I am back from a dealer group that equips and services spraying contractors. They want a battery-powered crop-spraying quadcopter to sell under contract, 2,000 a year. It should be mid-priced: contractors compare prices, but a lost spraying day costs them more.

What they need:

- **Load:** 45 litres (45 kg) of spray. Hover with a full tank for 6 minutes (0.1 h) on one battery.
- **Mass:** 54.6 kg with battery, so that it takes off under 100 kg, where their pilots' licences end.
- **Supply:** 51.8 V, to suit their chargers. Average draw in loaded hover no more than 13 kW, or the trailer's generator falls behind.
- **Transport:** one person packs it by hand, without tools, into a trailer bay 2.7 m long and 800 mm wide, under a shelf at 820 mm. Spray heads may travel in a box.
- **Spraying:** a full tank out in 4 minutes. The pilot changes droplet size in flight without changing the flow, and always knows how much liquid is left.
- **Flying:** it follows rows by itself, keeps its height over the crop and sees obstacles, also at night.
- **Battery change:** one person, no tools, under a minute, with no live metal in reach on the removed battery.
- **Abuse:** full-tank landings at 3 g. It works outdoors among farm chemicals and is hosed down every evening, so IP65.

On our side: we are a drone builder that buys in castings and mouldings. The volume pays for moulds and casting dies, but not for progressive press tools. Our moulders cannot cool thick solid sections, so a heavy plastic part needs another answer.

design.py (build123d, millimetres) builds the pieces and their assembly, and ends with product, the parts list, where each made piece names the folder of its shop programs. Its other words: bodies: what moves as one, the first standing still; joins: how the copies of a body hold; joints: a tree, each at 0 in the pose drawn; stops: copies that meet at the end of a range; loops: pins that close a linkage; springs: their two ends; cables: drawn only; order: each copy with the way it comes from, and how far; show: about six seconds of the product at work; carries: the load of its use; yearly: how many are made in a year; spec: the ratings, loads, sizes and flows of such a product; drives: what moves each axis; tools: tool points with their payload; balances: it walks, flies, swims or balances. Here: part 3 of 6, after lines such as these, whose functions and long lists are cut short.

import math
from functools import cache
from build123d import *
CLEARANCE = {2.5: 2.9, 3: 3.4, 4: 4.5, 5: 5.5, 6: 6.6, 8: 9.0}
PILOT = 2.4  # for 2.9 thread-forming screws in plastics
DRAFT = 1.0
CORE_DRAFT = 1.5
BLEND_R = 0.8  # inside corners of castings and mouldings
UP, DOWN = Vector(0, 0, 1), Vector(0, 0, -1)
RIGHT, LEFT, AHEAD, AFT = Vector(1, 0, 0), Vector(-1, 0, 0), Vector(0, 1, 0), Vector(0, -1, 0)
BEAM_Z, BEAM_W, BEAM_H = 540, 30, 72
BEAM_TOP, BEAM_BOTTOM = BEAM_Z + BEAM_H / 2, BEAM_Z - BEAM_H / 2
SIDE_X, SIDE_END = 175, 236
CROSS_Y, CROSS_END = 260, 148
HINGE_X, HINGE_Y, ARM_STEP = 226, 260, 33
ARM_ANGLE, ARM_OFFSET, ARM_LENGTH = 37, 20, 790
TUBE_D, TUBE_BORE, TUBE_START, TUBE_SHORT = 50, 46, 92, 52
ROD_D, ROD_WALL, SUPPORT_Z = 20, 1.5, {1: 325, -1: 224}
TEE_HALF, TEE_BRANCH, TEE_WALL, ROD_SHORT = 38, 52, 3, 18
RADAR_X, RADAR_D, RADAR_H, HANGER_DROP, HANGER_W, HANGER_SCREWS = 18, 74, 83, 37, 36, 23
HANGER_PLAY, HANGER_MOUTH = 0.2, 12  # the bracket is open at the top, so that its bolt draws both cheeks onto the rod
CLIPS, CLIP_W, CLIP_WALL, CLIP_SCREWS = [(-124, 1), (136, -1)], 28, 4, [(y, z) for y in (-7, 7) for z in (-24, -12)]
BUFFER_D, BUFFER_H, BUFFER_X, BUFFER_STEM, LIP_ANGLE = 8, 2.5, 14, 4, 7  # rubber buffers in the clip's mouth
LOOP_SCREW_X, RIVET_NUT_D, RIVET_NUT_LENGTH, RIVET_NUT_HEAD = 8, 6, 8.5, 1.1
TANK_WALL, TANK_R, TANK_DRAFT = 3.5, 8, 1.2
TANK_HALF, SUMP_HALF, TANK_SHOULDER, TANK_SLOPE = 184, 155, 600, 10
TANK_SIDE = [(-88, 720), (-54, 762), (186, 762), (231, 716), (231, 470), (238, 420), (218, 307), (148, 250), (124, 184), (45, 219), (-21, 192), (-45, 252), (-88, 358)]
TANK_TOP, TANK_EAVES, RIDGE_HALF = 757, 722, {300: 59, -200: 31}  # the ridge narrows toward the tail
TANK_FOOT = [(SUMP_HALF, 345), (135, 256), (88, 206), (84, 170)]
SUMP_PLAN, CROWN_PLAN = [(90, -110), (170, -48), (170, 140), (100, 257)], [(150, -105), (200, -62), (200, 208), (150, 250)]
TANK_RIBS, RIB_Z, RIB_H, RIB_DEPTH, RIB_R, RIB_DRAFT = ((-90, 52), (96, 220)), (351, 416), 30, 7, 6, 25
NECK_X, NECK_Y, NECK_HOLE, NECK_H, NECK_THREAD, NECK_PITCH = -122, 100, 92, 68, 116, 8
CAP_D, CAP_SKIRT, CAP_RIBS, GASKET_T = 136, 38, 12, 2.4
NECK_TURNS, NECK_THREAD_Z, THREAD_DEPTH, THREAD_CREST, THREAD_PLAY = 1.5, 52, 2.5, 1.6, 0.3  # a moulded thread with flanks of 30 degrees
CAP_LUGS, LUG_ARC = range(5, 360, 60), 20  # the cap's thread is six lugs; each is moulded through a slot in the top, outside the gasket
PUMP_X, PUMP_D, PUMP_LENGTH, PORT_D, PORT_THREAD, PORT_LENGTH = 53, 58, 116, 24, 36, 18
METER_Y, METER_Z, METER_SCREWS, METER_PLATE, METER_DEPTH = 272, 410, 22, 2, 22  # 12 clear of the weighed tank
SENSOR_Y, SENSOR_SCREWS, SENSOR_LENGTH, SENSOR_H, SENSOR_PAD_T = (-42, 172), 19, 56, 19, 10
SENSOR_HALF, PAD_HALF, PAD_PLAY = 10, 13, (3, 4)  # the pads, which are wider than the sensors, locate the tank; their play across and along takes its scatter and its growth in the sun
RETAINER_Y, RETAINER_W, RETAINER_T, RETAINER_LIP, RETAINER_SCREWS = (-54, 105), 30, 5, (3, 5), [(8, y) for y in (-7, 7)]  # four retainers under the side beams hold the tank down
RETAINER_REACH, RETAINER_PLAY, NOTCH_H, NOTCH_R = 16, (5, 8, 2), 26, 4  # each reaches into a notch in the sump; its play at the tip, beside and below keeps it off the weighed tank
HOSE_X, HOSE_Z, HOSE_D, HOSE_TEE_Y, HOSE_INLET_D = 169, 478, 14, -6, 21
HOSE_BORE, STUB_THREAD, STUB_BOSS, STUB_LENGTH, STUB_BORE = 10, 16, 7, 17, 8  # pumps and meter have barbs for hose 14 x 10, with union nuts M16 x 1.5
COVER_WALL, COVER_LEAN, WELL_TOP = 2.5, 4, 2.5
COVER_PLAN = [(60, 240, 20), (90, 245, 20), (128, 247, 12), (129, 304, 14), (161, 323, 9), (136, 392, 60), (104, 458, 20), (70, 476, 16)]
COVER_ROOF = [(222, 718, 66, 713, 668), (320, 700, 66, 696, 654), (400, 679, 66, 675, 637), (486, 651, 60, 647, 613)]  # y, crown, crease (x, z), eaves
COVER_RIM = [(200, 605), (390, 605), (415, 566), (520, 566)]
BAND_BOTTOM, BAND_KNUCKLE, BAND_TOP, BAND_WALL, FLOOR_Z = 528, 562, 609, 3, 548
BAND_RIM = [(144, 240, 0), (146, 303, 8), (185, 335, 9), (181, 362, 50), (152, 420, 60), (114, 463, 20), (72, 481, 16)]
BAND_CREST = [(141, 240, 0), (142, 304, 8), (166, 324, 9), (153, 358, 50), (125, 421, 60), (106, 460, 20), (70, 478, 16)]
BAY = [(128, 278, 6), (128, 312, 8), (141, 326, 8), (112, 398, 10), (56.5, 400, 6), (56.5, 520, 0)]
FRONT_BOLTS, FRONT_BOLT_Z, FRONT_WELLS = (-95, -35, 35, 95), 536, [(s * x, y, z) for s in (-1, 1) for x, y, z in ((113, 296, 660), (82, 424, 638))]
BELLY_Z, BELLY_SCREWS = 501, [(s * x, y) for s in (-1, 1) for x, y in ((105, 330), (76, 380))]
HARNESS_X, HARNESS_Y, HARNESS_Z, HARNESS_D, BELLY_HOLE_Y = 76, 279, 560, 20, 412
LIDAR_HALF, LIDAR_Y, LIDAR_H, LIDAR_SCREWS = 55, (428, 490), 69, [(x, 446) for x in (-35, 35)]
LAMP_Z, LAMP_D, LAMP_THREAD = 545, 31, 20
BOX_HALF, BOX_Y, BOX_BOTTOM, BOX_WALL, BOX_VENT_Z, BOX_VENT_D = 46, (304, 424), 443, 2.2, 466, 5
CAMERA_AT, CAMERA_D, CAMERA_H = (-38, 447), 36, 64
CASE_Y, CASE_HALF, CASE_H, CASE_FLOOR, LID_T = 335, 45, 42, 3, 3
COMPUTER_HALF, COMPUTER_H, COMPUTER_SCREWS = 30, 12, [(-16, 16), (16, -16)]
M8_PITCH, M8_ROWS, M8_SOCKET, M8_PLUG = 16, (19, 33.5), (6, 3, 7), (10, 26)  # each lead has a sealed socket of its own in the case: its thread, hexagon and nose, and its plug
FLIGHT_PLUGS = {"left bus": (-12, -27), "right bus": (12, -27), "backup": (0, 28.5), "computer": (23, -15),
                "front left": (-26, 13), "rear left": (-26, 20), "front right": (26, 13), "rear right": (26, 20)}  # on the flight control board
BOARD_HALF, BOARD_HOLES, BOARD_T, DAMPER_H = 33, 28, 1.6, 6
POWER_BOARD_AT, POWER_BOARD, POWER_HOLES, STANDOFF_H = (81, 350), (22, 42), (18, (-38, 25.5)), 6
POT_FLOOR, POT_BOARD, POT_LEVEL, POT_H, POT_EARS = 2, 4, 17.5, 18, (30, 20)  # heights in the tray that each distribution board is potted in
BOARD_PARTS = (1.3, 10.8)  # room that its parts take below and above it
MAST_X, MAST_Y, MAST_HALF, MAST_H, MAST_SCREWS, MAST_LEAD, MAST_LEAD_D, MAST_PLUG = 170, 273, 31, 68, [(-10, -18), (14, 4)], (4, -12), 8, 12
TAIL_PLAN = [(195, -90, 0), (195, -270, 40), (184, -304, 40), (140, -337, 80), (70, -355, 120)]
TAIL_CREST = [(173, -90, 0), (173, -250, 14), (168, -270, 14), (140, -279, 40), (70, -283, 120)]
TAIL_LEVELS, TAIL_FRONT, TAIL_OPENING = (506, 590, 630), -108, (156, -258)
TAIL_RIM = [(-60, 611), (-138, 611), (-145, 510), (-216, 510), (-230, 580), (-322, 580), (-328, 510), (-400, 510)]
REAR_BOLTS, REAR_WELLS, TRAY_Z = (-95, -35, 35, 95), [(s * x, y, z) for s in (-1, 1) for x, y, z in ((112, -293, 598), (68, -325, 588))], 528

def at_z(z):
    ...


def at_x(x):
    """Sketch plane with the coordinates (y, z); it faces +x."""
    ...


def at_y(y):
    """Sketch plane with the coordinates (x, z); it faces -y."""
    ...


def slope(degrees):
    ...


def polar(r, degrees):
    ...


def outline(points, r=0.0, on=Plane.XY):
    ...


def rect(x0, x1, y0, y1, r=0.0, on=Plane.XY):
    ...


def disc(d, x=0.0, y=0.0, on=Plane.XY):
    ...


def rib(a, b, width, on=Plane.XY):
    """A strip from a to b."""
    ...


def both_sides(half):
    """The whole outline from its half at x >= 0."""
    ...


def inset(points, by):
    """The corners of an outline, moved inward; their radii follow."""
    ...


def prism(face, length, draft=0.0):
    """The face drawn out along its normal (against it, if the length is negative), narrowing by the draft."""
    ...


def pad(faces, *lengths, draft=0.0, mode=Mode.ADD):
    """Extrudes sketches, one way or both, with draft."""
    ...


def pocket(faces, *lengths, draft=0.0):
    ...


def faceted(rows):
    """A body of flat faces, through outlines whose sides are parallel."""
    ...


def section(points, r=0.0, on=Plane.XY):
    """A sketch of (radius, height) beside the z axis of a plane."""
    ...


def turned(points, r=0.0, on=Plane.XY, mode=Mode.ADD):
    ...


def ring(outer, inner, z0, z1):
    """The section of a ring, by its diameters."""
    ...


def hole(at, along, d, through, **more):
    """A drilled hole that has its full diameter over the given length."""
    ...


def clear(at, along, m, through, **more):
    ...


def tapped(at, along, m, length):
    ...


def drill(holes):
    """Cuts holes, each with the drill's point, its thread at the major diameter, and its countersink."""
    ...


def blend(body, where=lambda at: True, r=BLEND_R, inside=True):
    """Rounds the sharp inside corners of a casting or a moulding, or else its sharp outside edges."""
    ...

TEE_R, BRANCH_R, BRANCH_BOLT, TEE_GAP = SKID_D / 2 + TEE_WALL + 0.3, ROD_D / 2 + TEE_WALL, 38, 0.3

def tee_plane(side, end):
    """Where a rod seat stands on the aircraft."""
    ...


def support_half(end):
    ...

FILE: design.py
def support_holes(end):
    """The rod runs along x; its holes lie as they do on the aircraft."""
    half, across = support_half(end) + ROD_SHORT - BRANCH_BOLT, tee_plane(1, end).z_dir
    return [*[clear(RIGHT * (s * half) + across * (ROD_D / 2), -across, 4, ROD_D) for s in (-1, 1)], clear((RADAR_X * (end < 0), -ROD_D / 2, 0), AHEAD, 4, ROD_D)]


def support_rod(end):
    with BuildPart() as rod:
        turned(ring(ROD_D, ROD_D - 2 * ROD_WALL, -support_half(end), support_half(end)), on=Plane((0, 0, 0), UP, RIGHT))
        drill(support_holes(end))
    return rod.part


def make_front_support_rod():
    return support_rod(1)


def make_rear_support_rod():
    return support_rod(-1)


HANGER_R = ROD_D / 2 + 3


def hanger_section():
    """Section (y, z) of the extruded bracket that hangs on a support rod."""
    r, z = HANGER_R, -HANGER_DROP
    with BuildSketch() as hanger:
        add(outline(both_sides([(r, r, 9), (r, -5.5, 4), (2.5, -r - 2, 4), (2.5, z + 4, 4), (HANGER_SCREWS + 6, z + 4, 1), (HANGER_SCREWS + 6, z, 1)])))
        add([disc(ROD_D + HANGER_PLAY), rect(-HANGER_MOUTH / 2, HANGER_MOUTH / 2, 0, 2 * r)], mode=Mode.SUBTRACT)
        fillet(hanger.vertices().sort_by(Axis.Y)[-4:], BLEND_R)
    return hanger.face()


def hanger_holes():
    return [clear((0, -HANGER_R, 0), AHEAD, 4, 2 * HANGER_R), *[clear((0, s * HANGER_SCREWS, -HANGER_DROP), UP, 3, 4) for s in (-1, 1)]]


def make_radar_bracket():
    with BuildPart() as bracket:
        extrude(at_x(0) * hanger_section(), HANGER_W / 2, both=True)
        drill(hanger_holes())
    return bracket.part


def make_radar():
    r = RADAR_D / 2
    with BuildPart() as radar:
        turned([(0, 0), (r, 0, 1), (r, -16), (r - 2, -18), (r - 2, -RADAR_H, 4), (0, -RADAR_H)])
        extrude([disc(3, 0, s * HANGER_SCREWS) for s in (-1, 1)], -7, mode=Mode.SUBTRACT)
    return radar.part


def make_ground_lamp():
    with BuildPart() as lamp:
        turned([(0, 0), (29, 0), (29, -8), (23, -9), (23, -38, 8), (0, -38)])
        extrude([disc(3, 0, s * HANGER_SCREWS) for s in (-1, 1)], -7, mode=Mode.SUBTRACT)
    return lamp.part


# The arm clip's origin is on the beam's outer face, at its middle height; z is its width.
CLIP_CENTRE = (HINGE_X + ARM_OFFSET - SIDE_X - BEAM_W / 2, ARM_STEP)
CLIP_PAD = (CLIP_CENTRE[0] - 5, ARM_STEP + TUBE_D / 2 + 11.5)


@cache
def clip_moulding():
    (x, y), r, half = CLIP_CENTRE, TUBE_D / 2 + 0.3, CLIP_W / 2
    out = r + CLIP_WALL
    with BuildPart() as clip:
        pad(rect(0, CLIP_WALL, -BEAM_H / 2 + 2, BEAM_H / 2, 1), half, -half, draft=0.6)
        pad([rib((2, -1), (x - 14, y - r + 2), CLIP_WALL), rib((2, BEAM_H / 2 - 3), (x - 17, y + r - 4), CLIP_WALL)], half, -half, draft=0.6)
        pad([disc(2 * out, x, y), rect(CLIP_PAD[0] - 9, CLIP_PAD[0] + 9, y + r - 3, CLIP_PAD[1], 1.5)], half, -half, draft=0.6)
        pad([rib((x + 3, y + s * (r + 1.5)), (x + 23, y + s * (r + 4)), CLIP_WALL) for s in (-1, 1)], half, -half, draft=0.6)
        for s in (-1, 1):
            pocket(rect(CLIP_PAD[0] - 5.6, CLIP_PAD[0] + 5.6, y + out - 0.3, CLIP_PAD[1] - 3.8, 0.4, at_z(s * half)), -s * half, draft=0.6)  # holds the antenna's nut
            pocket(disc(2 * r + 0.3, x, y, at_z(s * half)), -s * half, draft=0.6)
            pocket(outline([(x + 4, y - r + 0.4), (x + 40, y - r - 4), (x + 40, y + r + 4), (x + 4, y + r - 0.4)], on=at_z(s * half)), -s * half, draft=0.6)
    return clip.part


def buffer_planes():
    """On the inside of each lip, looking into the mouth; the tube squeezes past the two buffers."""
    x, y = CLIP_CENTRE
    half = TUBE_D / 2 - 0.25 + (BUFFER_X - 4) * slope(LIP_ANGLE)
    return [Plane((x + BUFFER_X, y + s * half, 0), UP, polar(1, s * (LIP_ANGLE - 90))) for s in (1, -1)]


def clip_holes():
    return [*[clear((CLIP_WALL, z, y), LEFT, 4, CLIP_WALL) for y, z in CLIP_SCREWS], hole((*CLIP_PAD, 0), AFT, CLEARANCE[6], 4),
            *[hole(on.origin - on.z_dir * CLIP_WALL, on.z_dir, BUFFER_STEM, CLIP_WALL) for on in buffer_planes()]]


def make_arm_clip():
    with BuildPart() as clip:
        add(clip_moulding())
        drill(clip_holes())
    return clip.part


def make_clip_buffer():
    r, stem, wall = BUFFER_D / 2, BUFFER_STEM / 2, CLIP_WALL + 0.1
    with BuildPart() as buffer:
        turned([(0, BUFFER_H), (r, BUFFER_H, 2), (r, 0), (stem, 0), (stem, -wall), (stem + 0.7, -wall), (stem - 0.6, -wall - 2), (0, -wall - 2)])
    return buffer.part


def make_rod_antenna():
    with BuildPart() as antenna:
        turned([(0, 7), (3, 7), (3, 0), (10, 0), (10, -26), (5.5, -30), (5, -135, 3), (0, -135)])
    return antenna.part


# ---------------------------------------------------------------- tank

def crown_z(x):
    return TANK_EAVES + (TANK_HALF - abs(x)) * slope(TANK_SLOPE)


def crown_front(ridge):
    """The crown's section where its ridge has the given half width."""
    edge = TANK_TOP - ridge * slope(2)
    foot = ridge + (edge - crown_z(ridge)) / (1 - slope(TANK_SLOPE))
    under = TANK_SHOULDER - (TANK_HALF - 100) * slope(30)
    return [(0, TANK_TOP), (ridge, edge), (foot, crown_z(foot)), (TANK_HALF, TANK_EAVES), (TANK_HALF, TANK_SHOULDER), (100, under)]

def tank_body(by):
    """The tank's outside, or with by the liquid's room: crown and sump are faceted, with every edge rounded."""
    sump = [(SUMP_HALF, TANK_SHOULDER + 40), *TANK_FOOT]
    side = faceted([[(x, y, z) for y, z in inset(TANK_SIDE, TANK_R + abs(x) * slope(TANK_DRAFT))] for x in (-200, 0, 200)])
    fronts = [faceted([[(x, y, z) for x, z in inset(both_sides(front(ridge)), TANK_R)] for y, ridge in RIDGE_HALF.items()]) for front in (crown_front, lambda _: sump)]
    cores = [front & prism(outline(inset(both_sides(plan), TANK_R)), 900) & side for front, plan in zip(fronts, (CROWN_PLAN, SUMP_PLAN))]
    wider = by / math.cos(math.radians(RIB_DRAFT))
    deep, half = TANK_HALF + 2 - SIDE_X + PAD_HALF + PAD_PLAY[0], SENSOR_LENGTH / 2 + PAD_PLAY[1] - 1.5  # of the pockets, before they are rounded
    with BuildPart() as body:
        add([core.solid().offset_3d([], TANK_R - by, kind=Kind.ARC) for core in cores])
        for s in (-1, 1):
            ribs = [rect(y0 - wider, y1 + wider, z - RIB_H / 2 - 2 - wider, z + RIB_H / 2 + 2 + wider, 12 + wider, at_x(s * (SUMP_HALF + 4))) for y0, y1 in TANK_RIBS for z in RIB_Z]
            pocket(ribs, -s * (4 + RIB_DEPTH + by), draft=RIB_DRAFT)
            seats = [rect(y - half, y + half, TANK_SHOULDER - 40, pocket_top(TANK_HALF + 4) - 2, 1, at_x(s * (TANK_HALF + 4))) for y in SENSOR_Y]
            add([prism(seat, -s * deep, DRAFT).offset_3d([], 2 + by, kind=Kind.ARC) for seat in seats], mode=Mode.SUBTRACT)
        blend(body, lambda at: abs(at.X) > SUMP_HALF - 2 * RIB_DEPTH and RIB_Z[0] - RIB_H < at.Z < RIB_Z[1] + RIB_H, RIB_R - by, inside=False)
        add([tank_notch(s, y, by) for s in (-1, 1) for y in RETAINER_Y], mode=Mode.SUBTRACT)
        blend(body, lambda at: abs(at.X) > SUMP_HALF - 2 * RETAINER_REACH and abs(at.Z - BEAM_BOTTOM) < NOTCH_H, RIB_R - by, inside=False)
        if by:  # the powder fills the corners behind the sensors' pockets
            blend(body, lambda at: abs(at.X) > SUMP_HALF and abs(at.Z - TANK_SHOULDER) < 15, 2 * BLEND_R, inside=False)
    return body.part


def pocket_top(x):
    """The tank's shoulders have pockets that sit on the weighing sensors' pads."""
    return BEAM_TOP + SENSOR_H + SENSOR_PAD_T - 0.6 + (x - SIDE_X) * slope(DRAFT)


def tank_notch(side, y, by):
    """Its ledge comes up against a retainer if the tank lifts. The rear notches run out through the sump's corners, as the ribs do."""
    tip, beside, below = RETAINER_PLAY
    half, ledge = RETAINER_W / 2 + beside - NOTCH_R, BEAM_BOTTOM - RETAINER_T - below
    floor = at_x(side * (SUMP_HALF - RETAINER_REACH - tip + NOTCH_R))
    notch = rect(y - half if y > 0 else TANK_RIBS[0][0], y + half, ledge + NOTCH_R, ledge + NOTCH_H - NOTCH_R, 1, floor)
    return prism(notch, side * 2 * RETAINER_REACH, -DRAFT).offset_3d([], NOTCH_R + by, kind=Kind.ARC)


NECK = Plane((NECK_X, NECK_Y, crown_z(NECK_X)), AHEAD, (-slope(TANK_SLOPE), 0, 1))


def port(x, a, b):
    """The middle of the sump's facet between two corners of its side, looking out."""
    a, b = Vector(0, *TANK_SIDE[a]), Vector(0, *TANK_SIDE[b])
    out = (b - a).cross(LEFT).normalized()
    lean = slope(TANK_DRAFT)
    return Plane((a + b) / 2 + RIGHT * x - out * (abs(x) * lean), z_dir=out + RIGHT * math.copysign(lean * bool(x), x), x_dir=(b - a).normalized())


PUMP_PORTS, DRAIN_PORT = [port(s * PUMP_X, 7, 8) for s in (1, -1)], port(0, 10, 11)


@cache
def tank_moulding():
    with BuildPart() as tank:
        add(tank_body(0))
        add(tank_body(TANK_WALL), mode=Mode.SUBTRACT)
    return tank.part


def tank_holes():
    return [hole(p.origin, -p.z_dir, PORT_D, TANK_WALL + 1) for p in (*PUMP_PORTS, DRAIN_PORT)]


def make_tank():
    with BuildPart() as tank:
        add(tank_moulding())
        pocket(disc(NECK_HOLE, on=NECK.offset(1)), -TANK_WALL - 2)
        drill(tank_holes())
    return tank.part


def thread_ridge(crest, root, z, start, arc):
    """A length of a moulded thread's ridge; z is its height at 0 degrees."""
    half, foot = THREAD_CREST / 2, THREAD_CREST / 2 + abs(crest - root) * slope(30)
    path = Edge.make_helix(NECK_PITCH, NECK_PITCH * arc / 360, crest, (0, 0, z))
    ridge = Solid.sweep(section([(root, z - foot), (crest, z - half), (crest, z + half), (root, z + foot)]), path, is_frenet=True)
    return ridge.moved(Pos(0, 0, NECK_PITCH * start / 360) * Rot(0, 0, start))


NECK_SHOULDER = NECK_THREAD_Z - 5


@cache
def make_filler_neck():
    r, root = NECK_HOLE / 2 - 0.1, NECK_THREAD / 2 - THREAD_DEPTH
    with BuildPart() as neck:
        turned([(r - 0.1, -3), (r, 0), (r + 3, 0), (55, 22), (root, NECK_SHOULDER), (root, NECK_H), (52.8, NECK_H), (52, 23), (r - 0.5, 4), (r - 2.6, 2), (r - 2.7, -3)])
        for start in range(0, round(360 * NECK_TURNS), 180):
            add(thread_ridge(NECK_THREAD / 2, root - 0.3, NECK_THREAD_Z, start, 180))
    return neck.part


CAP_CEILING = NECK_H + GASKET_T
CAP_BORE, LUG_CREST = NECK_THREAD / 2 + THREAD_PLAY, NECK_THREAD / 2 - THREAD_DEPTH + THREAD_PLAY
LUG_Z = NECK_THREAD_Z - THREAD_CREST - (THREAD_DEPTH - THREAD_PLAY) * slope(30) - 0.02


def lug_slot(start):
    """From the lug's middle up through the top. It leans by 3 degrees where the mould's blade shuts on the core."""
    z, top = LUG_Z + NECK_PITCH * (start + LUG_ARC / 2) / 360, CAP_CEILING + 4
    slot = section([(LUG_CREST, z), (CAP_BORE + 0.2, z), (CAP_BORE + 0.2 + (top - z) * slope(0.7), top), (LUG_CREST - (top - z) * slope(3), top)])
    sector = prism(outline([(0, 0), (CAP_D, 0), polar(CAP_D, LUG_ARC)], on=at_z(z)), top - z, -3)
    return (Solid.revolve(slot, 180, Axis.Z).rotate(Axis.Z, -90) & sector).rotate(Axis.Z, start)


@cache
def make_filler_cap():
    """Its lugs bear under the neck's first turn. The gasket is stretched by a fiftieth over a ring."""
    top, ring_r = CAP_CEILING + 3, CAP_GASKET[1] / 2 + 1
    gasket_ring = [(ring_r + 0.05, CAP_CEILING), (ring_r - 0.05, NECK_H - 1.5), (ring_r - 1.6, NECK_H - 1.5), (ring_r - 1.8, CAP_CEILING)]
    with BuildPart() as cap:
        turned([(CAP_BORE + 0.4, CAP_SKIRT), (CAP_BORE, CAP_CEILING), *gasket_ring, (6, CAP_CEILING), (6, top), (CAP_BORE + 2.8, top, 1.5), (CAP_BORE + 3.3, CAP_SKIRT)])
        add([lug_slot(start) for start in CAP_LUGS], mode=Mode.SUBTRACT)
        add([thread_ridge(LUG_CREST, CAP_BORE + 0.9, LUG_Z, start, LUG_ARC) for start in CAP_LUGS])
        pad([rect(CAP_BORE + 1.4, CAP_D / 2, -2.2, 2.2, 1.8, at_z(CAP_SKIRT)).rotate(Axis.Z, k * 360 / CAP_RIBS) for k in range(CAP_RIBS)], CAP_CEILING - CAP_SKIRT, draft=DRAFT)
        turned([(42, top), (45, top), (44.7, top + 2), (42.3, top + 2)])
    return cap.part


CAP_GASKET, PORT_GASKET = (NECK_THREAD - 2 * THREAD_DEPTH, 94, 3), (33, 25, 2.5)  # outside, inside, thickness


def make_cap_gasket():
    with BuildPart() as gasket:
        turned(ring(*CAP_GASKET[:2], 0, CAP_GASKET[2]))
    return gasket.part


def make_relief_valve():
    """A rubber plug; its barb takes hold under the cap. The slit lips in its bore are drawn open"""
    with BuildPart() as valve:
        turned([(2.5, -6), (5.4, -6), (6.6, -3.4), (6.6, -3), (6, -3), (6, 0), (10, 0), (10, 3, 1), (2.5, 3)])
    return valve.part


def make_filler_strainer():
    """A mesh basket with a handle across it; its rim lies in the neck's cone."""
    r = lambda h: NECK_HOLE / 2 - 0.8 + (h - 4) * (52 - NECK_HOLE / 2 + 0.6) / 19
    with BuildPart() as strainer:
        turned([(0, -70), (36, -70), (41.5, 9), (r(9), 9), (r(13), 13), (40.5, 13), (35, -69), (0, -69)])
        extrude(rect(-44, 44, -3, 3, 0, at_z(11)), 8)
    return strainer.part


def make_tank_port():
    with BuildPart() as fitting:
        turned([(10, -3), (PORT_D / 2 - 0.1, -3), (PORT_D / 2 - 0.1, 0), (22, 0), (22, 3), (PORT_THREAD / 2, 3), (PORT_THREAD / 2, PORT_LENGTH), (10, PORT_LENGTH)])
    return fitting.part


def make_port_gasket():
    with BuildPart() as gasket:
        turned(ring(*PORT_GASKET[:2], 0, PORT_GASKET[2]))
    return gasket.part


def make_bottom_filter():
    """A cage with mesh in its four windows; its flange is the stop that sets the gasket's squeeze."""
    with BuildPart() as cage:
        turned([(0, -28), (9.5, -28, 2), (9.5, PORT_LENGTH), (12.3, PORT_LENGTH), (12.3, PORT_LENGTH + 2), (8, PORT_LENGTH + 2), (8, -26.5), (0, -26.5)])
        pocket([rib(polar(-11, a), polar(11, a), 9, at_z(-5)) for a in (0, 90)], -20)
    return cage.part


def make_drain_cap():
    top = PORT_LENGTH + 2
    with BuildPart() as cap:
        turned([(0, top + 4), (25, top + 4, 2), (25, 5), (PORT_THREAD / 2, 5), (PORT_THREAD / 2, top), (0, top)])
        pad([rib(polar(24, a), polar(27.5, a), 4, at_z(5)) for a in range(0, 360, 30)], top - 3)
    return cap.part


PUMP_STUB = Plane((-PUMP_D / 2 - 4, 0, 41), z_dir=LEFT)
METER_STUBS = {(side, s): Plane((side * 14, -METER_DEPTH / 2, s * 28), z_dir=UP * s) for side in (1, -1) for s in (1, -1)}


def hose_stub(on, inward):
    """A threaded boss and a barb; the bore goes on into the unit."""
    r, barb = STUB_THREAD / 2, HOSE_BORE / 2
    turned([(0, 0), (r, 0), (r, STUB_BOSS), (barb, STUB_BOSS), (barb, STUB_LENGTH - 4), (barb + 0.5, STUB_LENGTH - 4), (barb - 0.3, STUB_LENGTH), (0, STUB_LENGTH)], on=on)
    pocket(disc(STUB_BORE, on=on), STUB_LENGTH, -inward)


def make_hose_nut():
    """Squeezes the hose onto its barb."""
    r, thread_r, grip = STUB_THREAD / 2 + 2, STUB_THREAD / 2, HOSE_D / 2 + 0.1
    with BuildPart() as nut:
        turned([(thread_r, 0), (r, 0), (r, STUB_LENGTH, 1.5), (grip, STUB_LENGTH), (grip, STUB_BOSS + 3), (thread_r, STUB_BOSS + 1)])
        pocket([disc(2.4, *polar(r + 0.5, a)) for a in range(0, 360, 30)], STUB_LENGTH)
    return nut.part


def make_pump_case():
    """Sealing nut, vane chamber with its outlet, and the motor."""
    r, top = PUMP_D / 2, PORT_LENGTH + 2
    with BuildPart() as pump:
        turned([(PORT_THREAD / 2, 5), (r - 2, 5), (r - 2, 24), (r - 5, 25), (r - 5, 29), (r + 1, 30), (r + 1, 52), (r - 2, 54), (r, 60), (r, PUMP_LENGTH, 3), (7, PUMP_LENGTH), (7, PUMP_LENGTH - 2), (0, PUMP_LENGTH - 2),
                (0, 104), (4.1, 104), (4.1, 50), (21, 50), (21, 33), (10, 33), (10, top), (PORT_THREAD / 2, top)])
        pad([rib(polar(r - 3, a), polar(r + 1, a), 4, at_z(5)) for a in range(0, 360, 30)], 18)
        extrude(disc(20, on=PUMP_STUB), -8)
        turned([(0, r - 4), (10, r - 4), (10, r + 9, 2), (0, r + 9)], on=Plane((0, 0, PUMP_STUB.origin.Z + 12), z_dir=RIGHT))  # the cap of its relief valve
        hose_stub(PUMP_STUB, r)
    return pump.part


def make_pump_rotor():
    with BuildPart() as rotor:
        turned([(0, 35), (7, 35), (7, 49), (4, 49), (4, 103.9), (0, 103.9)])
        pad([rib(polar(6, a), polar(20.5, a), 2, at_z(35)) for a in range(0, 360, 60)], 14)
    return rotor.part


def meter_profile():
    """The bracket's section (y, z): one leg under the front beam, one hanging down."""
    t, top = METER_PLATE, BEAM_BOTTOM
    return [(CROSS_Y - 12, top), (METER_Y + t, top, 2 * t), (METER_Y + t, METER_Z - 22), (METER_Y, METER_Z - 22), (METER_Y, top - t, t), (CROSS_Y - 12, top - t)]


def make_meter_bracket():
    with BuildPart() as bracket:
        extrude(outline(meter_profile(), on=at_x(0)), METER_SCREWS + 9, both=True)
        extrude([disc(CLEARANCE[4], s * METER_SCREWS, CROSS_Y, at_z(BEAM_BOTTOM)) for s in (-1, 1)], -METER_PLATE, mode=Mode.SUBTRACT)
        extrude([disc(CLEARANCE[3], s * METER_SCREWS, METER_Z, at_y(METER_Y)) for s in (-1, 1)], -METER_PLATE, mode=Mode.SUBTRACT)
    return bracket.part


def make_flow_meter():
    """Two channels, each with a hose stub below and above."""
    with BuildPart() as meter:
        extrude(rect(-32, 32, -28, 28, 5, at_y(0)), METER_DEPTH)
        for stub in METER_STUBS.values():
            hose_stub(stub, 30)
        extrude([disc(3, s * METER_SCREWS, 0, at_y(0)) for s in (-1, 1)], 8, mode=Mode.SUBTRACT)
    return meter.part


def make_weighing_sensor():
    half = SENSOR_LENGTH / 2
    with BuildPart() as sensor:
        extrude(outline([(-half, 0), (half, 0), (half, 6), (half - 4, SENSOR_H), (4 - half, SENSOR_H), (-half, 6)], on=at_x(0)), SENSOR_HALF, both=True)
        extrude([disc(9, s * 5, 10, at_x(0)) for s in (-1, 1)], 14, both=True, mode=Mode.SUBTRACT)
        extrude([disc(6.5, 0, s * SENSOR_SCREWS, at_z(4)) for s in (-1, 1)], SENSOR_H, mode=Mode.SUBTRACT)
        extrude([disc(CLEARANCE[3], 0, s * SENSOR_SCREWS) for s in (-1, 1)], 4, mode=Mode.SUBTRACT)
    return sensor.part


SENSOR_PAD = (-PAD_HALF, PAD_HALF, -SENSOR_LENGTH / 2, SENSOR_LENGTH / 2, 3)


def make_sensor_pad():
    with BuildPart() as pad_:
        extrude(rect(*SENSOR_PAD), SENSOR_PAD_T)
    return pad_.part


def retainer_section():
    """Section (x, z) from the middle of the beam's underside; the lip stops on the beam's outer face."""
    tip, face, (lip, high) = SUMP_HALF - RETAINER_REACH - SIDE_X, BEAM_W / 2, RETAINER_LIP
    return outline([(tip, -RETAINER_T, 2), (face + lip, -RETAINER_T, 2), (face + lip, high, 1), (face, high, 1), (face, 0, 1), (tip, 0, 2)])


def retainer_holes():
    return [clear((x, y, -RETAINER_T), UP, 4, RETAINER_T) for x, y in RETAINER_SCREWS]


def make_tank_retainer():
    with BuildPart() as retainer:
        extrude(at_y(0) * retainer_section(), RETAINER_W / 2, both=True)
        drill(retainer_holes())
    return retainer.part


def make_loop_clamp():
    x, z = HOSE_X - SIDE_X, HOSE_Z - BEAM_BOTTOM
    with BuildPart() as clamp:
        extrude([rect(x - 1, LOOP_SCREW_X + 6, -1.5, 0, 0, at_y(0)), rect(x - 1, x + 1, z, 0, 0, at_y(0)), disc(HOSE_D + 4, x, z, at_y(0))], 6, both=True)
        extrude(disc(HOSE_D + 0.6, x, z, at_y(0)), 6, both=True, mode=Mode.SUBTRACT)
        extrude(disc(CLEARANCE[4], LOOP_SCREW_X), -2, mode=Mode.SUBTRACT)
    return clamp.part


TEE_ENDS = (-30, 24, 19)  # of the hose tee's run and branch


def make_hose_tee():
    """The run lies along y; the hoses are held by union nuts."""
    (back, front, branch), r, run = TEE_ENDS, HOSE_D / 2 + 0.3, Plane((0, 0, 0), z_dir=AHEAD)
    with BuildPart() as tee:
        turned([(0, back), (r - 0.6, back), (r, back + 0.6), (r, front - 12), (r + 2, front - 12), (r + 2, front, 1), (0, front)], on=run)
        turned([(0, 0), (5, 0), (5, branch - 9), (r, branch - 9), (r, branch, 1), (0, branch)])
        turned([(0, back), (3, back), (3, 4), (4.5, 6), (4.5, front), (0, front)], on=run, mode=Mode.SUBTRACT)
        pocket(disc(5.5), branch)
    return tee.part


# ---------------------------------------------------------------- front module

def below(profile, drop=0.0):
    """All that lies under a line (y, z) drawn on the aircraft's side."""
    line = [(y, z - drop) for y, z in profile]
    return prism(outline([*line, (line[-1][0], 300), (line[0][0], 300)], on=at_x(-300)), 600)


def well(x, y, foot, top):
    """Outside and inside of a hollow post; a screw passes up it and through its top."""
    r, on = 6.2 + (top - foot) * slope(1.3), Plane((x, y, 0))
    shapes = ([(0, foot), (r, foot), (6.2, top), (0, top)], [(0, foot - 1), (r - 2.2, foot - 1), (4, top - WELL_TOP), (1.7, top - WELL_TOP), (1.7, top + 1), (0, top + 1)])
    return [Solid.revolve(section(shape, on=on), 360, Axis(on.origin, UP)) for shape in shapes]


def boss(x, y, mouth, root, depth=11):
    """Outside and pilot hole of a boss for a thread-forming screw."""
    way = math.copysign(1, root - mouth)
    return prism(disc(6 + 2 * abs(root - mouth) * slope(0.6), x, y, at_z(root)), mouth - root, 0.6), prism(disc(PILOT + 0.1, x, y, at_z(mouth)), way * depth, 0.5)


def front_hull(by):
    """The blue cover's outside, or with by the room under it."""
    rim, plan = COVER_RIM[0][1], both_sides(COVER_PLAN)
    level = lambda z: outline([(*p[:2], q[2]) for p, q in zip(inset(plan, by + (z - rim) * slope(COVER_LEAN)), inset(plan, by))], on=at_z(z))
    roofs = [outline(both_sides([(0, crown - by, 400), (x, z - by, 14), (175, eaves - 1.1 * by), (175, 540)]), on=at_y(y)) for y, crown, x, z, eaves in COVER_ROOF]
    with BuildPart() as hull:
        loft([level(550 - by), level(730)], ruled=True)
        loft(roofs, mode=Mode.INTERSECT)
        fillet([e for e in hull.edges() if e.bounding_box().min.Z > 612 and (e @ 0.5).Z > 612 and on_eaves(hull.part, e)], 8 - by)
    return hull.part


def on_eaves(part, edge):
    """Whether an edge lies between a roof and a wall."""
    rises = [abs(f.normal_at(edge @ 0.5).Z) for f in part.faces() if any(edge.is_same(e) for e in f.edges())]
    return min(rises) < 0.3 < max(rises)


def lidar_notch():
    return prism(outline(both_sides([(LIDAR_HALF + 5.5, 540), (LIDAR_HALF + 1, FLOOR_Z + LIDAR_H + 1, 5)]), on=at_y(LIDAR_Y[0] + 25)), -90)


def make_front_cover():
    bosses = [boss(x, y, z, 725, 14) for x, y, z in FRONT_WELLS]
    with BuildPart() as cover:
        add(front_hull(0))
        add(front_hull(COVER_WALL).cut(*[b[0] for b in bosses]), mode=Mode.SUBTRACT)
        add([below(COVER_RIM), lidar_notch(), *[b[1] for b in bosses]], mode=Mode.SUBTRACT)
    return cover.part


BRACKET_BACK = CROSS_Y + BEAM_W / 2


def bay(by):
    """The sunk floor that the electronics stand on."""
    return prism(outline(inset(both_sides(BAY), -by - 70 * slope(DRAFT)), on=at_z(FLOOR_Z + 70)), -70 - by, DRAFT)


def band_body(by):
    rim, crest = both_sides(BAND_RIM), both_sides(BAND_CREST)
    rise = BAND_KNUCKLE - BAND_BOTTOM
    rows = [(rim, by, BAND_BOTTOM - 0.1 * by), (rim, by + rise * slope(2), BAND_KNUCKLE - by / 4), (crest, 1.15 * by, BAND_TOP)]
    with BuildPart() as body:
        loft([outline(inset(plan, inward), on=at_z(z)) for plan, inward, z in rows], ruled=True)
        add(below([(y + by * 0.6 * (k in (1, 2)) * -1, z) for k, (y, z) in enumerate(COVER_RIM)], by), mode=Mode.INTERSECT)
        pocket(outline([(200, 500), (BRACKET_BACK - 0.2 + by * 1.15, 500), (BRACKET_BACK + 1 + by * 1.15, 620), (200, 620)], on=at_x(0)), 200, -200)
        add(bay(by), mode=Mode.SUBTRACT)
    return body.part


def power_bosses():
    return [(s * POWER_BOARD_AT[0] + a * POT_EARS[0], POWER_BOARD_AT[1] + b * POT_EARS[1]) for s in (1, -1) for a in (-1, 1) for b in (-1, 1)]


CASE_EARS = [(x, CASE_Y + s * (CASE_HALF + 6)) for x, s in ((-32, 1), (32, 1), (0, -1))]
BELLY_SEAT = BAND_BOTTOM - 4


def under_flange(back):
    """The room under the flange that the front bracket hangs on, as far forward as the given y."""
    width = prism(outline(both_sides([(112, BEAM_TOP), (115, 500)]), on=at_y(200)), -100)
    return width & prism(outline([(200, 500), (back + 0.8, 500), (back, BEAM_TOP), (200, BEAM_TOP)], on=at_x(-200)), 400)


@cache
def front_bracket_moulding():
    under, ledge = FLOOR_Z - BAND_WALL, COVER_RIM[-1][1]
    wells = [well(x, y, (ledge if y > BAY[3][1] else FLOOR_Z) - BAND_WALL, z) for x, y, z in FRONT_WELLS]
    hanging = [*[boss(x, y, BELLY_SEAT, under + 1, 19) for x, y in BELLY_SCREWS], *[(boss(x, y, under - 7, under + 1)[0], boss(x, y, FLOOR_Z, under, 12)[1]) for x, y in CASE_EARS]]
    standing = [boss(x, y, FLOOR_Z + STANDOFF_H, FLOOR_Z - 1, 10) for x, y in power_bosses()]
    ribs = [*[((x, BRACKET_BACK + 2), (x, 396 if abs(x) > 50 else 470)) for x in (-52, -18, 18, 52)], ((-124, 368), (124, 368))]
    with BuildPart() as bracket:
        add(band_body(0))
        add(band_body(BAND_WALL), mode=Mode.SUBTRACT)
        pocket(rect(-124, 124, 270, 283, 0, at_z(BAND_TOP)), BEAM_TOP + BAND_WALL - BAND_TOP, draft=2)  # the fan's air inlet; all that stands in the bay is sealed
        pad(rect(-110, 110, CROSS_Y - 12, BRACKET_BACK + 2, 0, at_z(BEAM_TOP)), BAND_WALL, draft=2)
        add(under_flange(BRACKET_BACK + 0.7), mode=Mode.SUBTRACT)
        pad([rib(a, b, 2.4, at_z(under + 1)) for a, b in ribs], -15, draft=0.6)
        add([pair[0] for pair in (*wells, *hanging, *standing)])
        add([pair[1] for pair in (*wells, *hanging, *standing)], mode=Mode.SUBTRACT)
        pocket([disc(CLEARANCE[4], x, CROSS_Y, at_z(BEAM_TOP)) for x in FRONT_BOLTS], BAND_WALL)
        pocket([*[disc(CLEARANCE[4], x, y, at_z(FLOOR_Z)) for x, y in LIDAR_SCREWS], disc(18, 0, BELLY_HOLE_Y, at_z(FLOOR_Z))], -BAND_WALL)
    return bracket.part


def lamp_plane(side):
    """The middle of the band's facet beside the nose, looking out."""
    a, b = (Vector(side * p[0], p[1], LAMP_Z) for p in BAND_RIM[-2:])
    out = ((b - a).cross(UP) * side).normalized()
    return Plane((a + b) / 2 - out * ((LAMP_Z - BAND_BOTTOM) * slope(2)), z_dir=out + UP * slope(2))


def front_bracket_holes():
    return [*[hole(lamp_plane(s).origin, -lamp_plane(s).z_dir, LAMP_THREAD + 0.5, 4) for s in (1, -1)], *[hole((s * HARNESS_X, BRACKET_BACK, HARNESS_Z), AHEAD, HARNESS_D, 4) for s in (1, -1)],
            *[clear((x, BRACKET_BACK + RIVET_NUT_HEAD, FRONT_BOLT_Z), AHEAD, 4, BAND_WALL) for x in FRONT_BOLTS]]


def make_front_bracket():
    with BuildPart() as bracket:
        add(front_bracket_moulding())
        drill(front_bracket_holes())
    return bracket.part


def belly_body(by):
    rim = both_sides([(BAND_RIM[0][0], BRACKET_BACK + 0.5, 5), *BAND_RIM[1:]])
    floor = both_sides([(128, 282, 5), (129, 310, 8), (156, 342, 9), (153, 360, 50), (130, 412, 60), (102, 452, 20), (68, 469, 16)])
    with BuildPart() as body:
        loft([outline(inset(floor, 0.6 * by), on=at_z(BELLY_Z + by)), outline(inset(rim, 0.3 + 1.2 * by), on=at_z(BAND_BOTTOM - 7)), outline(inset(rim, by), on=at_z(BAND_BOTTOM + 0.1 * by))], ruled=True)
    return body.part


BOX_SCREWS = [(s * (BOX_HALF - 13), y) for s in (-1, 1) for y in (BOX_Y[0] + 13, BOX_Y[1] - 13)]
DOWN_LIDAR_Y = sum(BOX_Y) / 2
DOWN_LIDAR_SCREWS = [(0, DOWN_LIDAR_Y + s * 28) for s in (-1, 1)]
CAMERA_SCREWS = [(CAMERA_AT[0] + s * 12, CAMERA_AT[1]) for s in (-1, 1)]


def make_lower_front_cover():
    wells = [well(x, y, BELLY_Z, BELLY_SEAT) for x, y in BELLY_SCREWS]
    wells += [(boss(x, y, BELLY_Z + 11, BELLY_Z + 1)[0], boss(x, y, BELLY_Z, BELLY_Z + 11, 12)[1]) for x, y in BOX_SCREWS]
    with BuildPart() as cover:
        add(belly_body(0))
        add(belly_body(COVER_WALL), mode=Mode.SUBTRACT)
        add([w[0] for w in wells])
        add([w[1] for w in wells], mode=Mode.SUBTRACT)
        pocket([*[disc(CLEARANCE[3], x, y, at_z(BELLY_Z)) for x, y in (*DOWN_LIDAR_SCREWS, *CAMERA_SCREWS)], disc(10, *CAMERA_AT, at_z(BELLY_Z)), disc(10, 0, DOWN_LIDAR_Y, at_z(BELLY_Z))], COVER_WALL)
    return cover.part


@cache
def lidar_cover_moulding():
    top, depth, w = at_z(BELLY_Z), BELLY_Z - BOX_BOTTOM, BOX_WALL
    wells = [well(x, y, BOX_BOTTOM, BELLY_Z) for x, y in BOX_SCREWS]
    with BuildPart() as cover:
        pad(rect(-BOX_HALF, BOX_HALF, *BOX_Y, 7, top), -depth, draft=DRAFT)
        pocket(rect(w - BOX_HALF, BOX_HALF - w, BOX_Y[0] + w, BOX_Y[1] - w, 7 - w, top), w - depth, draft=DRAFT)
        add([pair[0] for pair in wells])
        add([pair[1] for pair in wells], mode=Mode.SUBTRACT)
        pocket(disc(58, 0, DOWN_LIDAR_Y, at_z(BOX_BOTTOM)), w)
    return cover.part


BOX_VENTS = [Plane((0, y - s * (BELLY_Z - BOX_VENT_Z) * slope(DRAFT), BOX_VENT_Z), z_dir=(0, s, -slope(DRAFT))) for y, s in zip(BOX_Y, (-1, 1))]


def lidar_cover_holes():
    return [hole(on.origin, -on.z_dir, BOX_VENT_D, BOX_WALL) for on in BOX_VENTS]


def make_lidar_cover():
    with BuildPart() as cover:
        add(lidar_cover_moulding())
        drill(lidar_cover_holes())
    return cover.part


def make_cover_vent():
    """A rubber cap; the air passes through its cross hole and its stem."""
    r, wall = BOX_VENT_D / 2, BOX_WALL + 0.1
    with BuildPart() as vent:
        turned([(0, 4.5), (r + 2, 4.5, 2), (r + 2, 0), (r, 0), (r, -wall), (r + 0.6, -wall), (r - 0.6, -wall - 2), (1, -wall - 2), (1, 2.5), (0, 2.5)])
        pocket(disc(1.5, 0, 1.2, at_x(0)), r + 3, -r - 3)
    return vent.part


def make_downward_lidar():
    with BuildPart() as lidar:
        extrude(rect(-33, 33, -35, 35, 6), -40)
        turned([(0, -40), (28, -40), (28, -57, 8), (0, -57)])
        extrude([disc(3, x, y - DOWN_LIDAR_Y) for x, y in DOWN_LIDAR_SCREWS], -7, mode=Mode.SUBTRACT)
    return lidar.part


def make_forward_lidar():
    y0, y1 = LIDAR_Y
    with BuildPart() as lidar:
        extrude(rect(-LIDAR_HALF, LIDAR_HALF, 0, LIDAR_H, 5, at_y(y0)), y0 - y1)
        chamfer(lidar.edges().group_by(Axis.Y)[-1], 3)
        extrude([disc(4, x, y) for x, y in LIDAR_SCREWS], 8, mode=Mode.SUBTRACT)
    return lidar.part


def make_pilot_camera():
    r = CAMERA_D / 2
    with BuildPart() as camera:
        turned([(0, 0), (r, 0), (r, -12), (r - 4, -14), (r - 4, -20), (r - 1, -22), (r - 1, -CAMERA_H, r - 2), (0, -CAMERA_H)])
        extrude(disc(16, 0, r - CAMERA_H, at_y(0)), -r - 2)
        extrude(rect(-9, 9, 0, r + 6, 3, at_z(-30)), 3)  # the hood over its lens
        extrude([disc(3, x - CAMERA_AT[0], 0) for x, _ in CAMERA_SCREWS], -7, mode=Mode.SUBTRACT)
    return camera.part


def make_front_lamp():
    with BuildPart() as lamp:
        turned([(0, 6), (8, 5.5), (LAMP_D / 2 - 3, 4), (LAMP_D / 2, 4, 1), (LAMP_D / 2, 0), (LAMP_THREAD / 2, 0), (LAMP_THREAD / 2, -16), (0, -16)])
    return lamp.part


def make_lamp_nut():
    with BuildPart() as nut:
        extrude(outline([polar(13.8, a) for a in range(0, 360, 60)]), 4)
        extrude(disc(LAMP_THREAD), 4, mode=Mode.SUBTRACT)
    return nut.part


CASE_SCREWS = [(a * (CASE_HALF - 4.5), b * (CASE_HALF - 4.5)) for a in (-1, 1) for b in (-1, 1)]
BOARD_SCREWS = [(a * BOARD_HOLES, b * BOARD_HOLES) for a in (-1, 1) for b in (-1, 1)]
DAMPER_Z, CASE_GASKET_T = CASE_FLOOR + 6.5, 1.2


def case_room(by=0.0):
    a, b = CASE_HALF - 4 - by, CASE_HALF - 9 - by
    quarter = [(a, b - 1, 1.5), (b, b, 3), (b - 1, a, 1.5)]
    return [(*tuple(Vector(x, y).rotate(Axis.Z, turn))[:2], r) for turn in range(0, 360, 90) for x, y, r in quarter]


@cache
def case_casting():
    with BuildPart() as case:
        pad(rect(-CASE_HALF - 0.5, CASE_HALF + 0.5, -CASE_HALF - 0.5, CASE_HALF + 0.5, 5), CASE_H, draft=DRAFT)
        pad([rect(x - 6, x + 6, y - CASE_Y - 8, y - CASE_Y + 5, 3) if y > CASE_Y else rect(x - 6, x + 6, y - CASE_Y - 5, y - CASE_Y + 8, 3) for x, y in CASE_EARS], CASE_FLOOR, draft=2)
        pocket(outline(case_room(), on=at_z(CASE_H)), CASE_FLOOR - CASE_H, draft=CORE_DRAFT)
        pad([disc(9, x, y, at_z(CASE_FLOOR)) for x, y in BOARD_SCREWS], DAMPER_Z - CASE_FLOOR, draft=5)
        pocket([disc(5, x, y) for x, y in CASE_SCREWS], 24, draft=CORE_DRAFT)
        blend(case)
    return case.part


def wall_plane(side, along, z):
    """On the case's right wall (side is +1), its left wall (-1) or its front (0), looking out."""
    front = Plane((-side * along if side else along, CASE_HALF + 0.5 - z * slope(DRAFT), z), RIGHT, (0, 1, slope(DRAFT)))
    return Plane(Rot(0, 0, -90 * side) * front.location)


CASE_VENT = wall_plane(-1, 0, M8_ROWS[0])  # the barometer breathes through it
SOCKET_ROWS = [(0, 0, ("left bus", "backup", "right bus")), (0, 1, ("downward lidar", "camera", "forward lidar")), (1, 1, ("front right", "rear right", "radar")), (-1, 1, ("front left", "rear left", "modem"))]
CASE_SOCKETS = {name: wall_plane(side, k * M8_PITCH, M8_ROWS[row]) for side, row, names in SOCKET_ROWS for k, name in enumerate(names, -1)}
SOCKET_KINDS = {name: "Signal" if name in FLIGHT_PLUGS else "Ethernet" for name in CASE_SOCKETS}


def case_holes():
    return [*[tapped((x, y, CASE_H), DOWN, 3, 7) for x, y in CASE_SCREWS], *[tapped((x, y, DAMPER_Z), DOWN, 3, 6) for x, y in BOARD_SCREWS], tapped(CASE_VENT.origin, -CASE_VENT.z_dir, 6, 6.5),
            *[clear((x, y - CASE_Y, CASE_FLOOR), DOWN, 3, CASE_FLOOR) for x, y in CASE_EARS],
            *[hole(on.origin, -on.z_dir, 7, 9, tap=8, tap_depth=7.5, pitch=1) for on in CASE_SOCKETS.values()]]


def make_controller_case():
    with BuildPart() as case:
        add(case_casting())
        drill(case_holes())
    return case.part


def make_vent_plug():
    with BuildPart() as plug:
        extrude(hexagon(10), 4.5)
        turned(ring(6, 0, -6, 0))
        pocket(disc(2.5), 3, -6)
    return plug.part


CASE_GASKET = (CASE_HALF + 0.5, 1.5)


def make_case_gasket():
    half, t = CASE_GASKET
    with BuildPart() as gasket:
        extrude(rect(-half, half, -half, half, 3), t)
        extrude([outline(case_room(0.5)), *[disc(3.2, x, y) for x, y in CASE_SCREWS]], t, mode=Mode.SUBTRACT)
    return gasket.part


FIN_H, FAN_SCREWS = 10, [(-16, -16), (16, 16)]


@cache
def case_lid_casting():
    with BuildPart() as lid:
        pad(rect(-CASE_HALF, CASE_HALF, -CASE_HALF, CASE_HALF, 5), LID_T, draft=3)
        pad([rect(x - 1.3, x + 1.3, -34, 34, 1, at_z(LID_T)) for x in range(-32, 33, 8)], FIN_H, draft=2)
        pad([disc(8, x, y, at_z(LID_T)) for x, y in (*FAN_SCREWS, *COMPUTER_SCREWS)], FIN_H, draft=2)
        blend(lid)
    return lid.part


def case_lid_holes():
    return [*[clear((x, y, LID_T), DOWN, 3, LID_T) for x, y in CASE_SCREWS], *[tapped((x, y, LID_T + FIN_H), DOWN, 3, 7) for x, y in FAN_SCREWS],
            *[tapped((x, y, 0), UP, 3, 7) for x, y in COMPUTER_SCREWS]]


def make_controller_lid():
    with BuildPart() as lid:
        add(case_lid_casting())
        drill(case_lid_holes())
    return lid.part

def make_perception_computer():
    """Hangs under the finned lid, which cools it."""
    with BuildPart() as computer:
        extrude(rect(-COMPUTER_HALF, COMPUTER_HALF, -COMPUTER_HALF, COMPUTER_HALF, 3), -COMPUTER_H)
        pocket([disc(CLEARANCE[3], x, y) for x, y in COMPUTER_SCREWS], -4)
        pocket([disc(6.5, x, y, at_z(-4)) for x, y in COMPUTER_SCREWS], -COMPUTER_H)
    return computer.part


def make_cooling_fan():
    with BuildPart() as fan:
        extrude(rect(-20, 20, -20, 20, 3), 10)
        extrude([disc(38), *[disc(CLEARANCE[3], x, y) for x, y in FAN_SCREWS]], 10, mode=Mode.SUBTRACT)
        extrude(disc(18), 9)
        pad([rib(polar(8, a), polar(19.5, a + 25), 2) for a in range(0, 360, 60)], 8)
    return fan.part


def make_board_damper():
    with BuildPart() as damper:
        turned([(0, -5), (1.5, -5), (1.5, 0), (4, 0), (4, DAMPER_H), (1.5, DAMPER_H), (1.5, 1), (0, 1)])
    return damper.part


def bare_board(half_x, half_y, holes):
    with BuildPart() as board:
        extrude(rect(-half_x, half_x, -half_y, half_y, 2), BOARD_T)
        extrude([disc(3.2, x, y) for x, y in holes], BOARD_T, mode=Mode.SUBTRACT)
    return board.part


POWER_SCREWS = [(s * POWER_HOLES[0], y) for s in (-1, 1) for y in POWER_HOLES[1]]


def make_flight_control_board():
    return bare_board(BOARD_HALF, BOARD_HALF, BOARD_SCREWS)


def make_distribution_board():
    return bare_board(*POWER_BOARD, POWER_SCREWS)


def pot_room(top):
    x, y = (half + 0.4 + (top - POT_FLOOR) * slope(DRAFT) for half in POWER_BOARD)
    return prism(rect(-x, x, -y, y, 2.2, at_z(top)), POT_FLOOR - top, DRAFT)


def make_board_tray():
    """Four pegs hold the board off the floor while the resin sets."""
    x, y = (half + 2.1 + POT_H * slope(DRAFT) for half in POWER_BOARD)
    ears = [(a * POT_EARS[0], b * POT_EARS[1]) for a in (-1, 1) for b in (-1, 1)]
    with BuildPart() as tray:
        pad(rect(-x + 0.3, x - 0.3, -y + 0.3, y - 0.3, 4), POT_H, draft=0.5)
        pad([rect(-POT_EARS[0] - 4, POT_EARS[0] + 4, s * POT_EARS[1] - 5, s * POT_EARS[1] + 5, 3) for s in (-1, 1)], POT_FLOOR, draft=2)
        add(pot_room(POT_H), mode=Mode.SUBTRACT)
        blend(tray, r=0.6)
        pad([disc(5, x, y, at_z(POT_FLOOR)) for x, y in POWER_SCREWS], POT_BOARD - POT_FLOOR, draft=2)
        pad([disc(3, x, y, at_z(POT_BOARD)) for x, y in POWER_SCREWS], BOARD_T + 1, draft=3)
        pocket([disc(CLEARANCE[3], x, y) for x, y in ears], POT_FLOOR)
    return tray.part


def make_potting():
    """Only the sealed plugs stand out of it. The resin between the board's parts is not drawn"""
    (x, y), (under, over) = POWER_BOARD, BOARD_PARTS
    with BuildPart() as resin:
        add(pot_room(POT_H))
        pocket(rect(-50, 50, -50, 50, 0, at_z(POT_LEVEL)), POT_H)
        pocket(rect(0.5 - x, x - 0.5, 0.5 - y, y - 0.5, 1.5, at_z(POT_BOARD - under)), under + BOARD_T + over)
        add([make_board_tray(), make_distribution_board().moved(Pos(0, 0, POT_BOARD))], mode=Mode.SUBTRACT)
    return resin.part


MAST_MOUTH = MAST_HALF + MAST_H * slope(DRAFT)


def mast_screws():
    """Point on the bracket's wall, and the way in, for the two screws that hold the antenna's plug."""
    drop = MAST_PLUG / 2
    return [(Vector(s * (MAST_MOUTH - drop * slope(DRAFT)), 0, MAST_H - drop), Vector(-s, 0, slope(DRAFT)).normalized()) for s in (-1, 1)]


def mast_room(play, depth, on):
    half = MAST_MOUTH - COVER_WALL - play
    return prism(rect(-half, half, -half, half, 21 - COVER_WALL, on), -depth, DRAFT)


@cache
def mast_moulding():
    with BuildPart() as mast:
        pad(rect(-MAST_MOUTH, MAST_MOUTH, -MAST_MOUTH, MAST_MOUTH, 21, at_z(MAST_H)), -MAST_H, draft=DRAFT)
        add(mast_room(0, MAST_H - 3, at_z(MAST_H)), mode=Mode.SUBTRACT)
        spots = [(s * x, y) for s in (-1, 1) for x, y in MAST_SCREWS]
        pocket([*[disc(CLEARANCE[3], x, y) for x, y in spots], rect(-10, 10, MAST_LEAD[1] - 5.6, MAST_LEAD[1] + 5.6, 5.5)], 3)
    return mast.part


def mast_holes():
    return [clear(at, way, 3, COVER_WALL) for at, way in mast_screws()]


def make_antenna_bracket():
    with BuildPart() as mast:
        add(mast_moulding())
        drill(mast_holes())
    return mast.part


def make_satellite_antenna():
    with BuildPart() as antenna:
        turned([(0, 0), (37, 0), (37, 3), (27, 4), (27, 26), (25, 30), (23, 73, 3), (0, 73)])
        pad([rib(polar(25, a), polar(35, a), 14) for a in range(0, 360, 90)], 24, draft=4)
        add(mast_room(0.05, MAST_PLUG, Plane.XY))
        drill([hole(at - UP * MAST_H, way, 3, 9) for at, way in mast_screws()])
    return antenna.part


# ---------------------------------------------------------------- rear module

def tail_hull(by):
    foot, eaves, top = TAIL_LEVELS
    plan, crest = both_sides(TAIL_PLAN), both_sides(TAIL_CREST)
    rows = [(plan, by - 0.6, foot - by), (plan, by + 0.9, eaves - 0.5 * by), (crest, 0.5 * by, top - by)]
    with BuildPart() as hull:
        loft([outline([(x, y if y < -100 else -90 + 3 * by, r) for x, y, r in inset(shape, inward)], on=at_z(z)) for shape, inward, z in rows], ruled=True)
    return hull.part


def battery_opening():
    x, y = TAIL_OPENING
    return prism(outline(both_sides([(x, -60), (x, y, 24)]), on=at_z(TAIL_LEVELS[2] + 1)), -COVER_WALL - 2, 2)


def tail_front():
    return prism(outline([(TAIL_FRONT, 600), (TAIL_FRONT - 2.5, 640), (-40, 640), (-40, 600)], on=at_x(-250)), 500)


def make_rear_cover():
    bosses = [boss(x, y, z, 635, 12) for x, y, z in REAR_WELLS]
    with BuildPart() as cover:
        add(tail_hull(0))
        add(tail_hull(COVER_WALL).cut(*[b[0] for b in bosses]), mode=Mode.SUBTRACT)
        add([below(TAIL_RIM), battery_opening(), tail_front(), *[b[1] for b in bosses]], mode=Mode.SUBTRACT)
    return cover.part


BACKUP_Y, BACKUP_H, BACKUP_SCREWS, MODEM_SCREWS = -302, 34, 50, [(-38.5, -10), (38.5, 10)]


@cache
def rear_bracket_moulding():
    """A tray behind the rear beam: it holds the backup battery and the harness, and carries the cover."""
    top, front = BEAM_TOP + BAND_WALL, -BRACKET_BACK - 0.1
    plan = both_sides([(128, front, 6), (128, -318, 12), (72, -341, 30)])
    wells = [well(x, y, TRAY_Z, z) for x, y, z in REAR_WELLS]
    bosses = [boss(s * BACKUP_SCREWS, BACKUP_Y, TRAY_Z + 10, TRAY_Z + 1, 11) for s in (-1, 1)]
    with BuildPart() as bracket:
        pad(outline(plan, on=at_z(BEAM_TOP)), BAND_WALL, TRAY_Z - BEAM_TOP, draft=0.6)
        pad(rect(-110, 110, front - 2, 12 - CROSS_Y, 0, at_z(BEAM_TOP)), BAND_WALL, draft=2)
        pocket(outline(inset(plan, BAND_WALL), on=at_z(top)), TRAY_Z + BAND_WALL - top, draft=0.8)
        add([pair[0] for pair in (*wells, *bosses)])
        add([pair[1] for pair in (*wells, *bosses)], mode=Mode.SUBTRACT)
        pocket([disc(CLEARANCE[4], x, -CROSS_Y, at_z(BEAM_TOP)) for x in REAR_BOLTS], BAND_WALL)
        pocket([disc(6, x, BACKUP_Y + 10, at_z(TRAY_Z)) for x in (-HARNESS_X, HARNESS_X)], BAND_WALL)  # drains
    return bracket.part


def rear_bracket_holes():
    return [hole((s * HARNESS_X, -BRACKET_BACK, HARNESS_Z), AFT, HARNESS_D, 4) for s in (1, -1)]


def make_rear_bracket():
    with BuildPart() as bracket:
        add(rear_bracket_moulding())
        drill(rear_bracket_holes())
    return bracket.part


def make_radio_modem():
    with BuildPart() as modem:
        extrude(rect(-35, 35, -14, 14, 2), 14)
        extrude(rect(-42, 42, -14, 14, 3), 3)
        extrude([disc(CLEARANCE[3], x, y) for x, y in MODEM_SCREWS], 3, mode=Mode.SUBTRACT)
    return modem.part


def make_backup_battery():
    with BuildPart() as battery:
        extrude(rect(-43, 43, -19, 19, 4), BACKUP_H)
        extrude(rect(-BACKUP_SCREWS - 5, BACKUP_SCREWS + 5, -6, 6, 4), 2.5)
        extrude([disc(CLEARANCE[3], s * BACKUP_SCREWS) for s in (-1, 1)], 2.5, mode=Mode.SUBTRACT)
        extrude([disc(3, x, y, at_z(BACKUP_H)) for x, y in MODEM_SCREWS], -7, mode=Mode.SUBTRACT)
    return battery.part


# ---------------------------------------------------------------- battery, about its own upright axis

GUIDE_BOTTOM, GUIDE_FLANGE = 548, 4
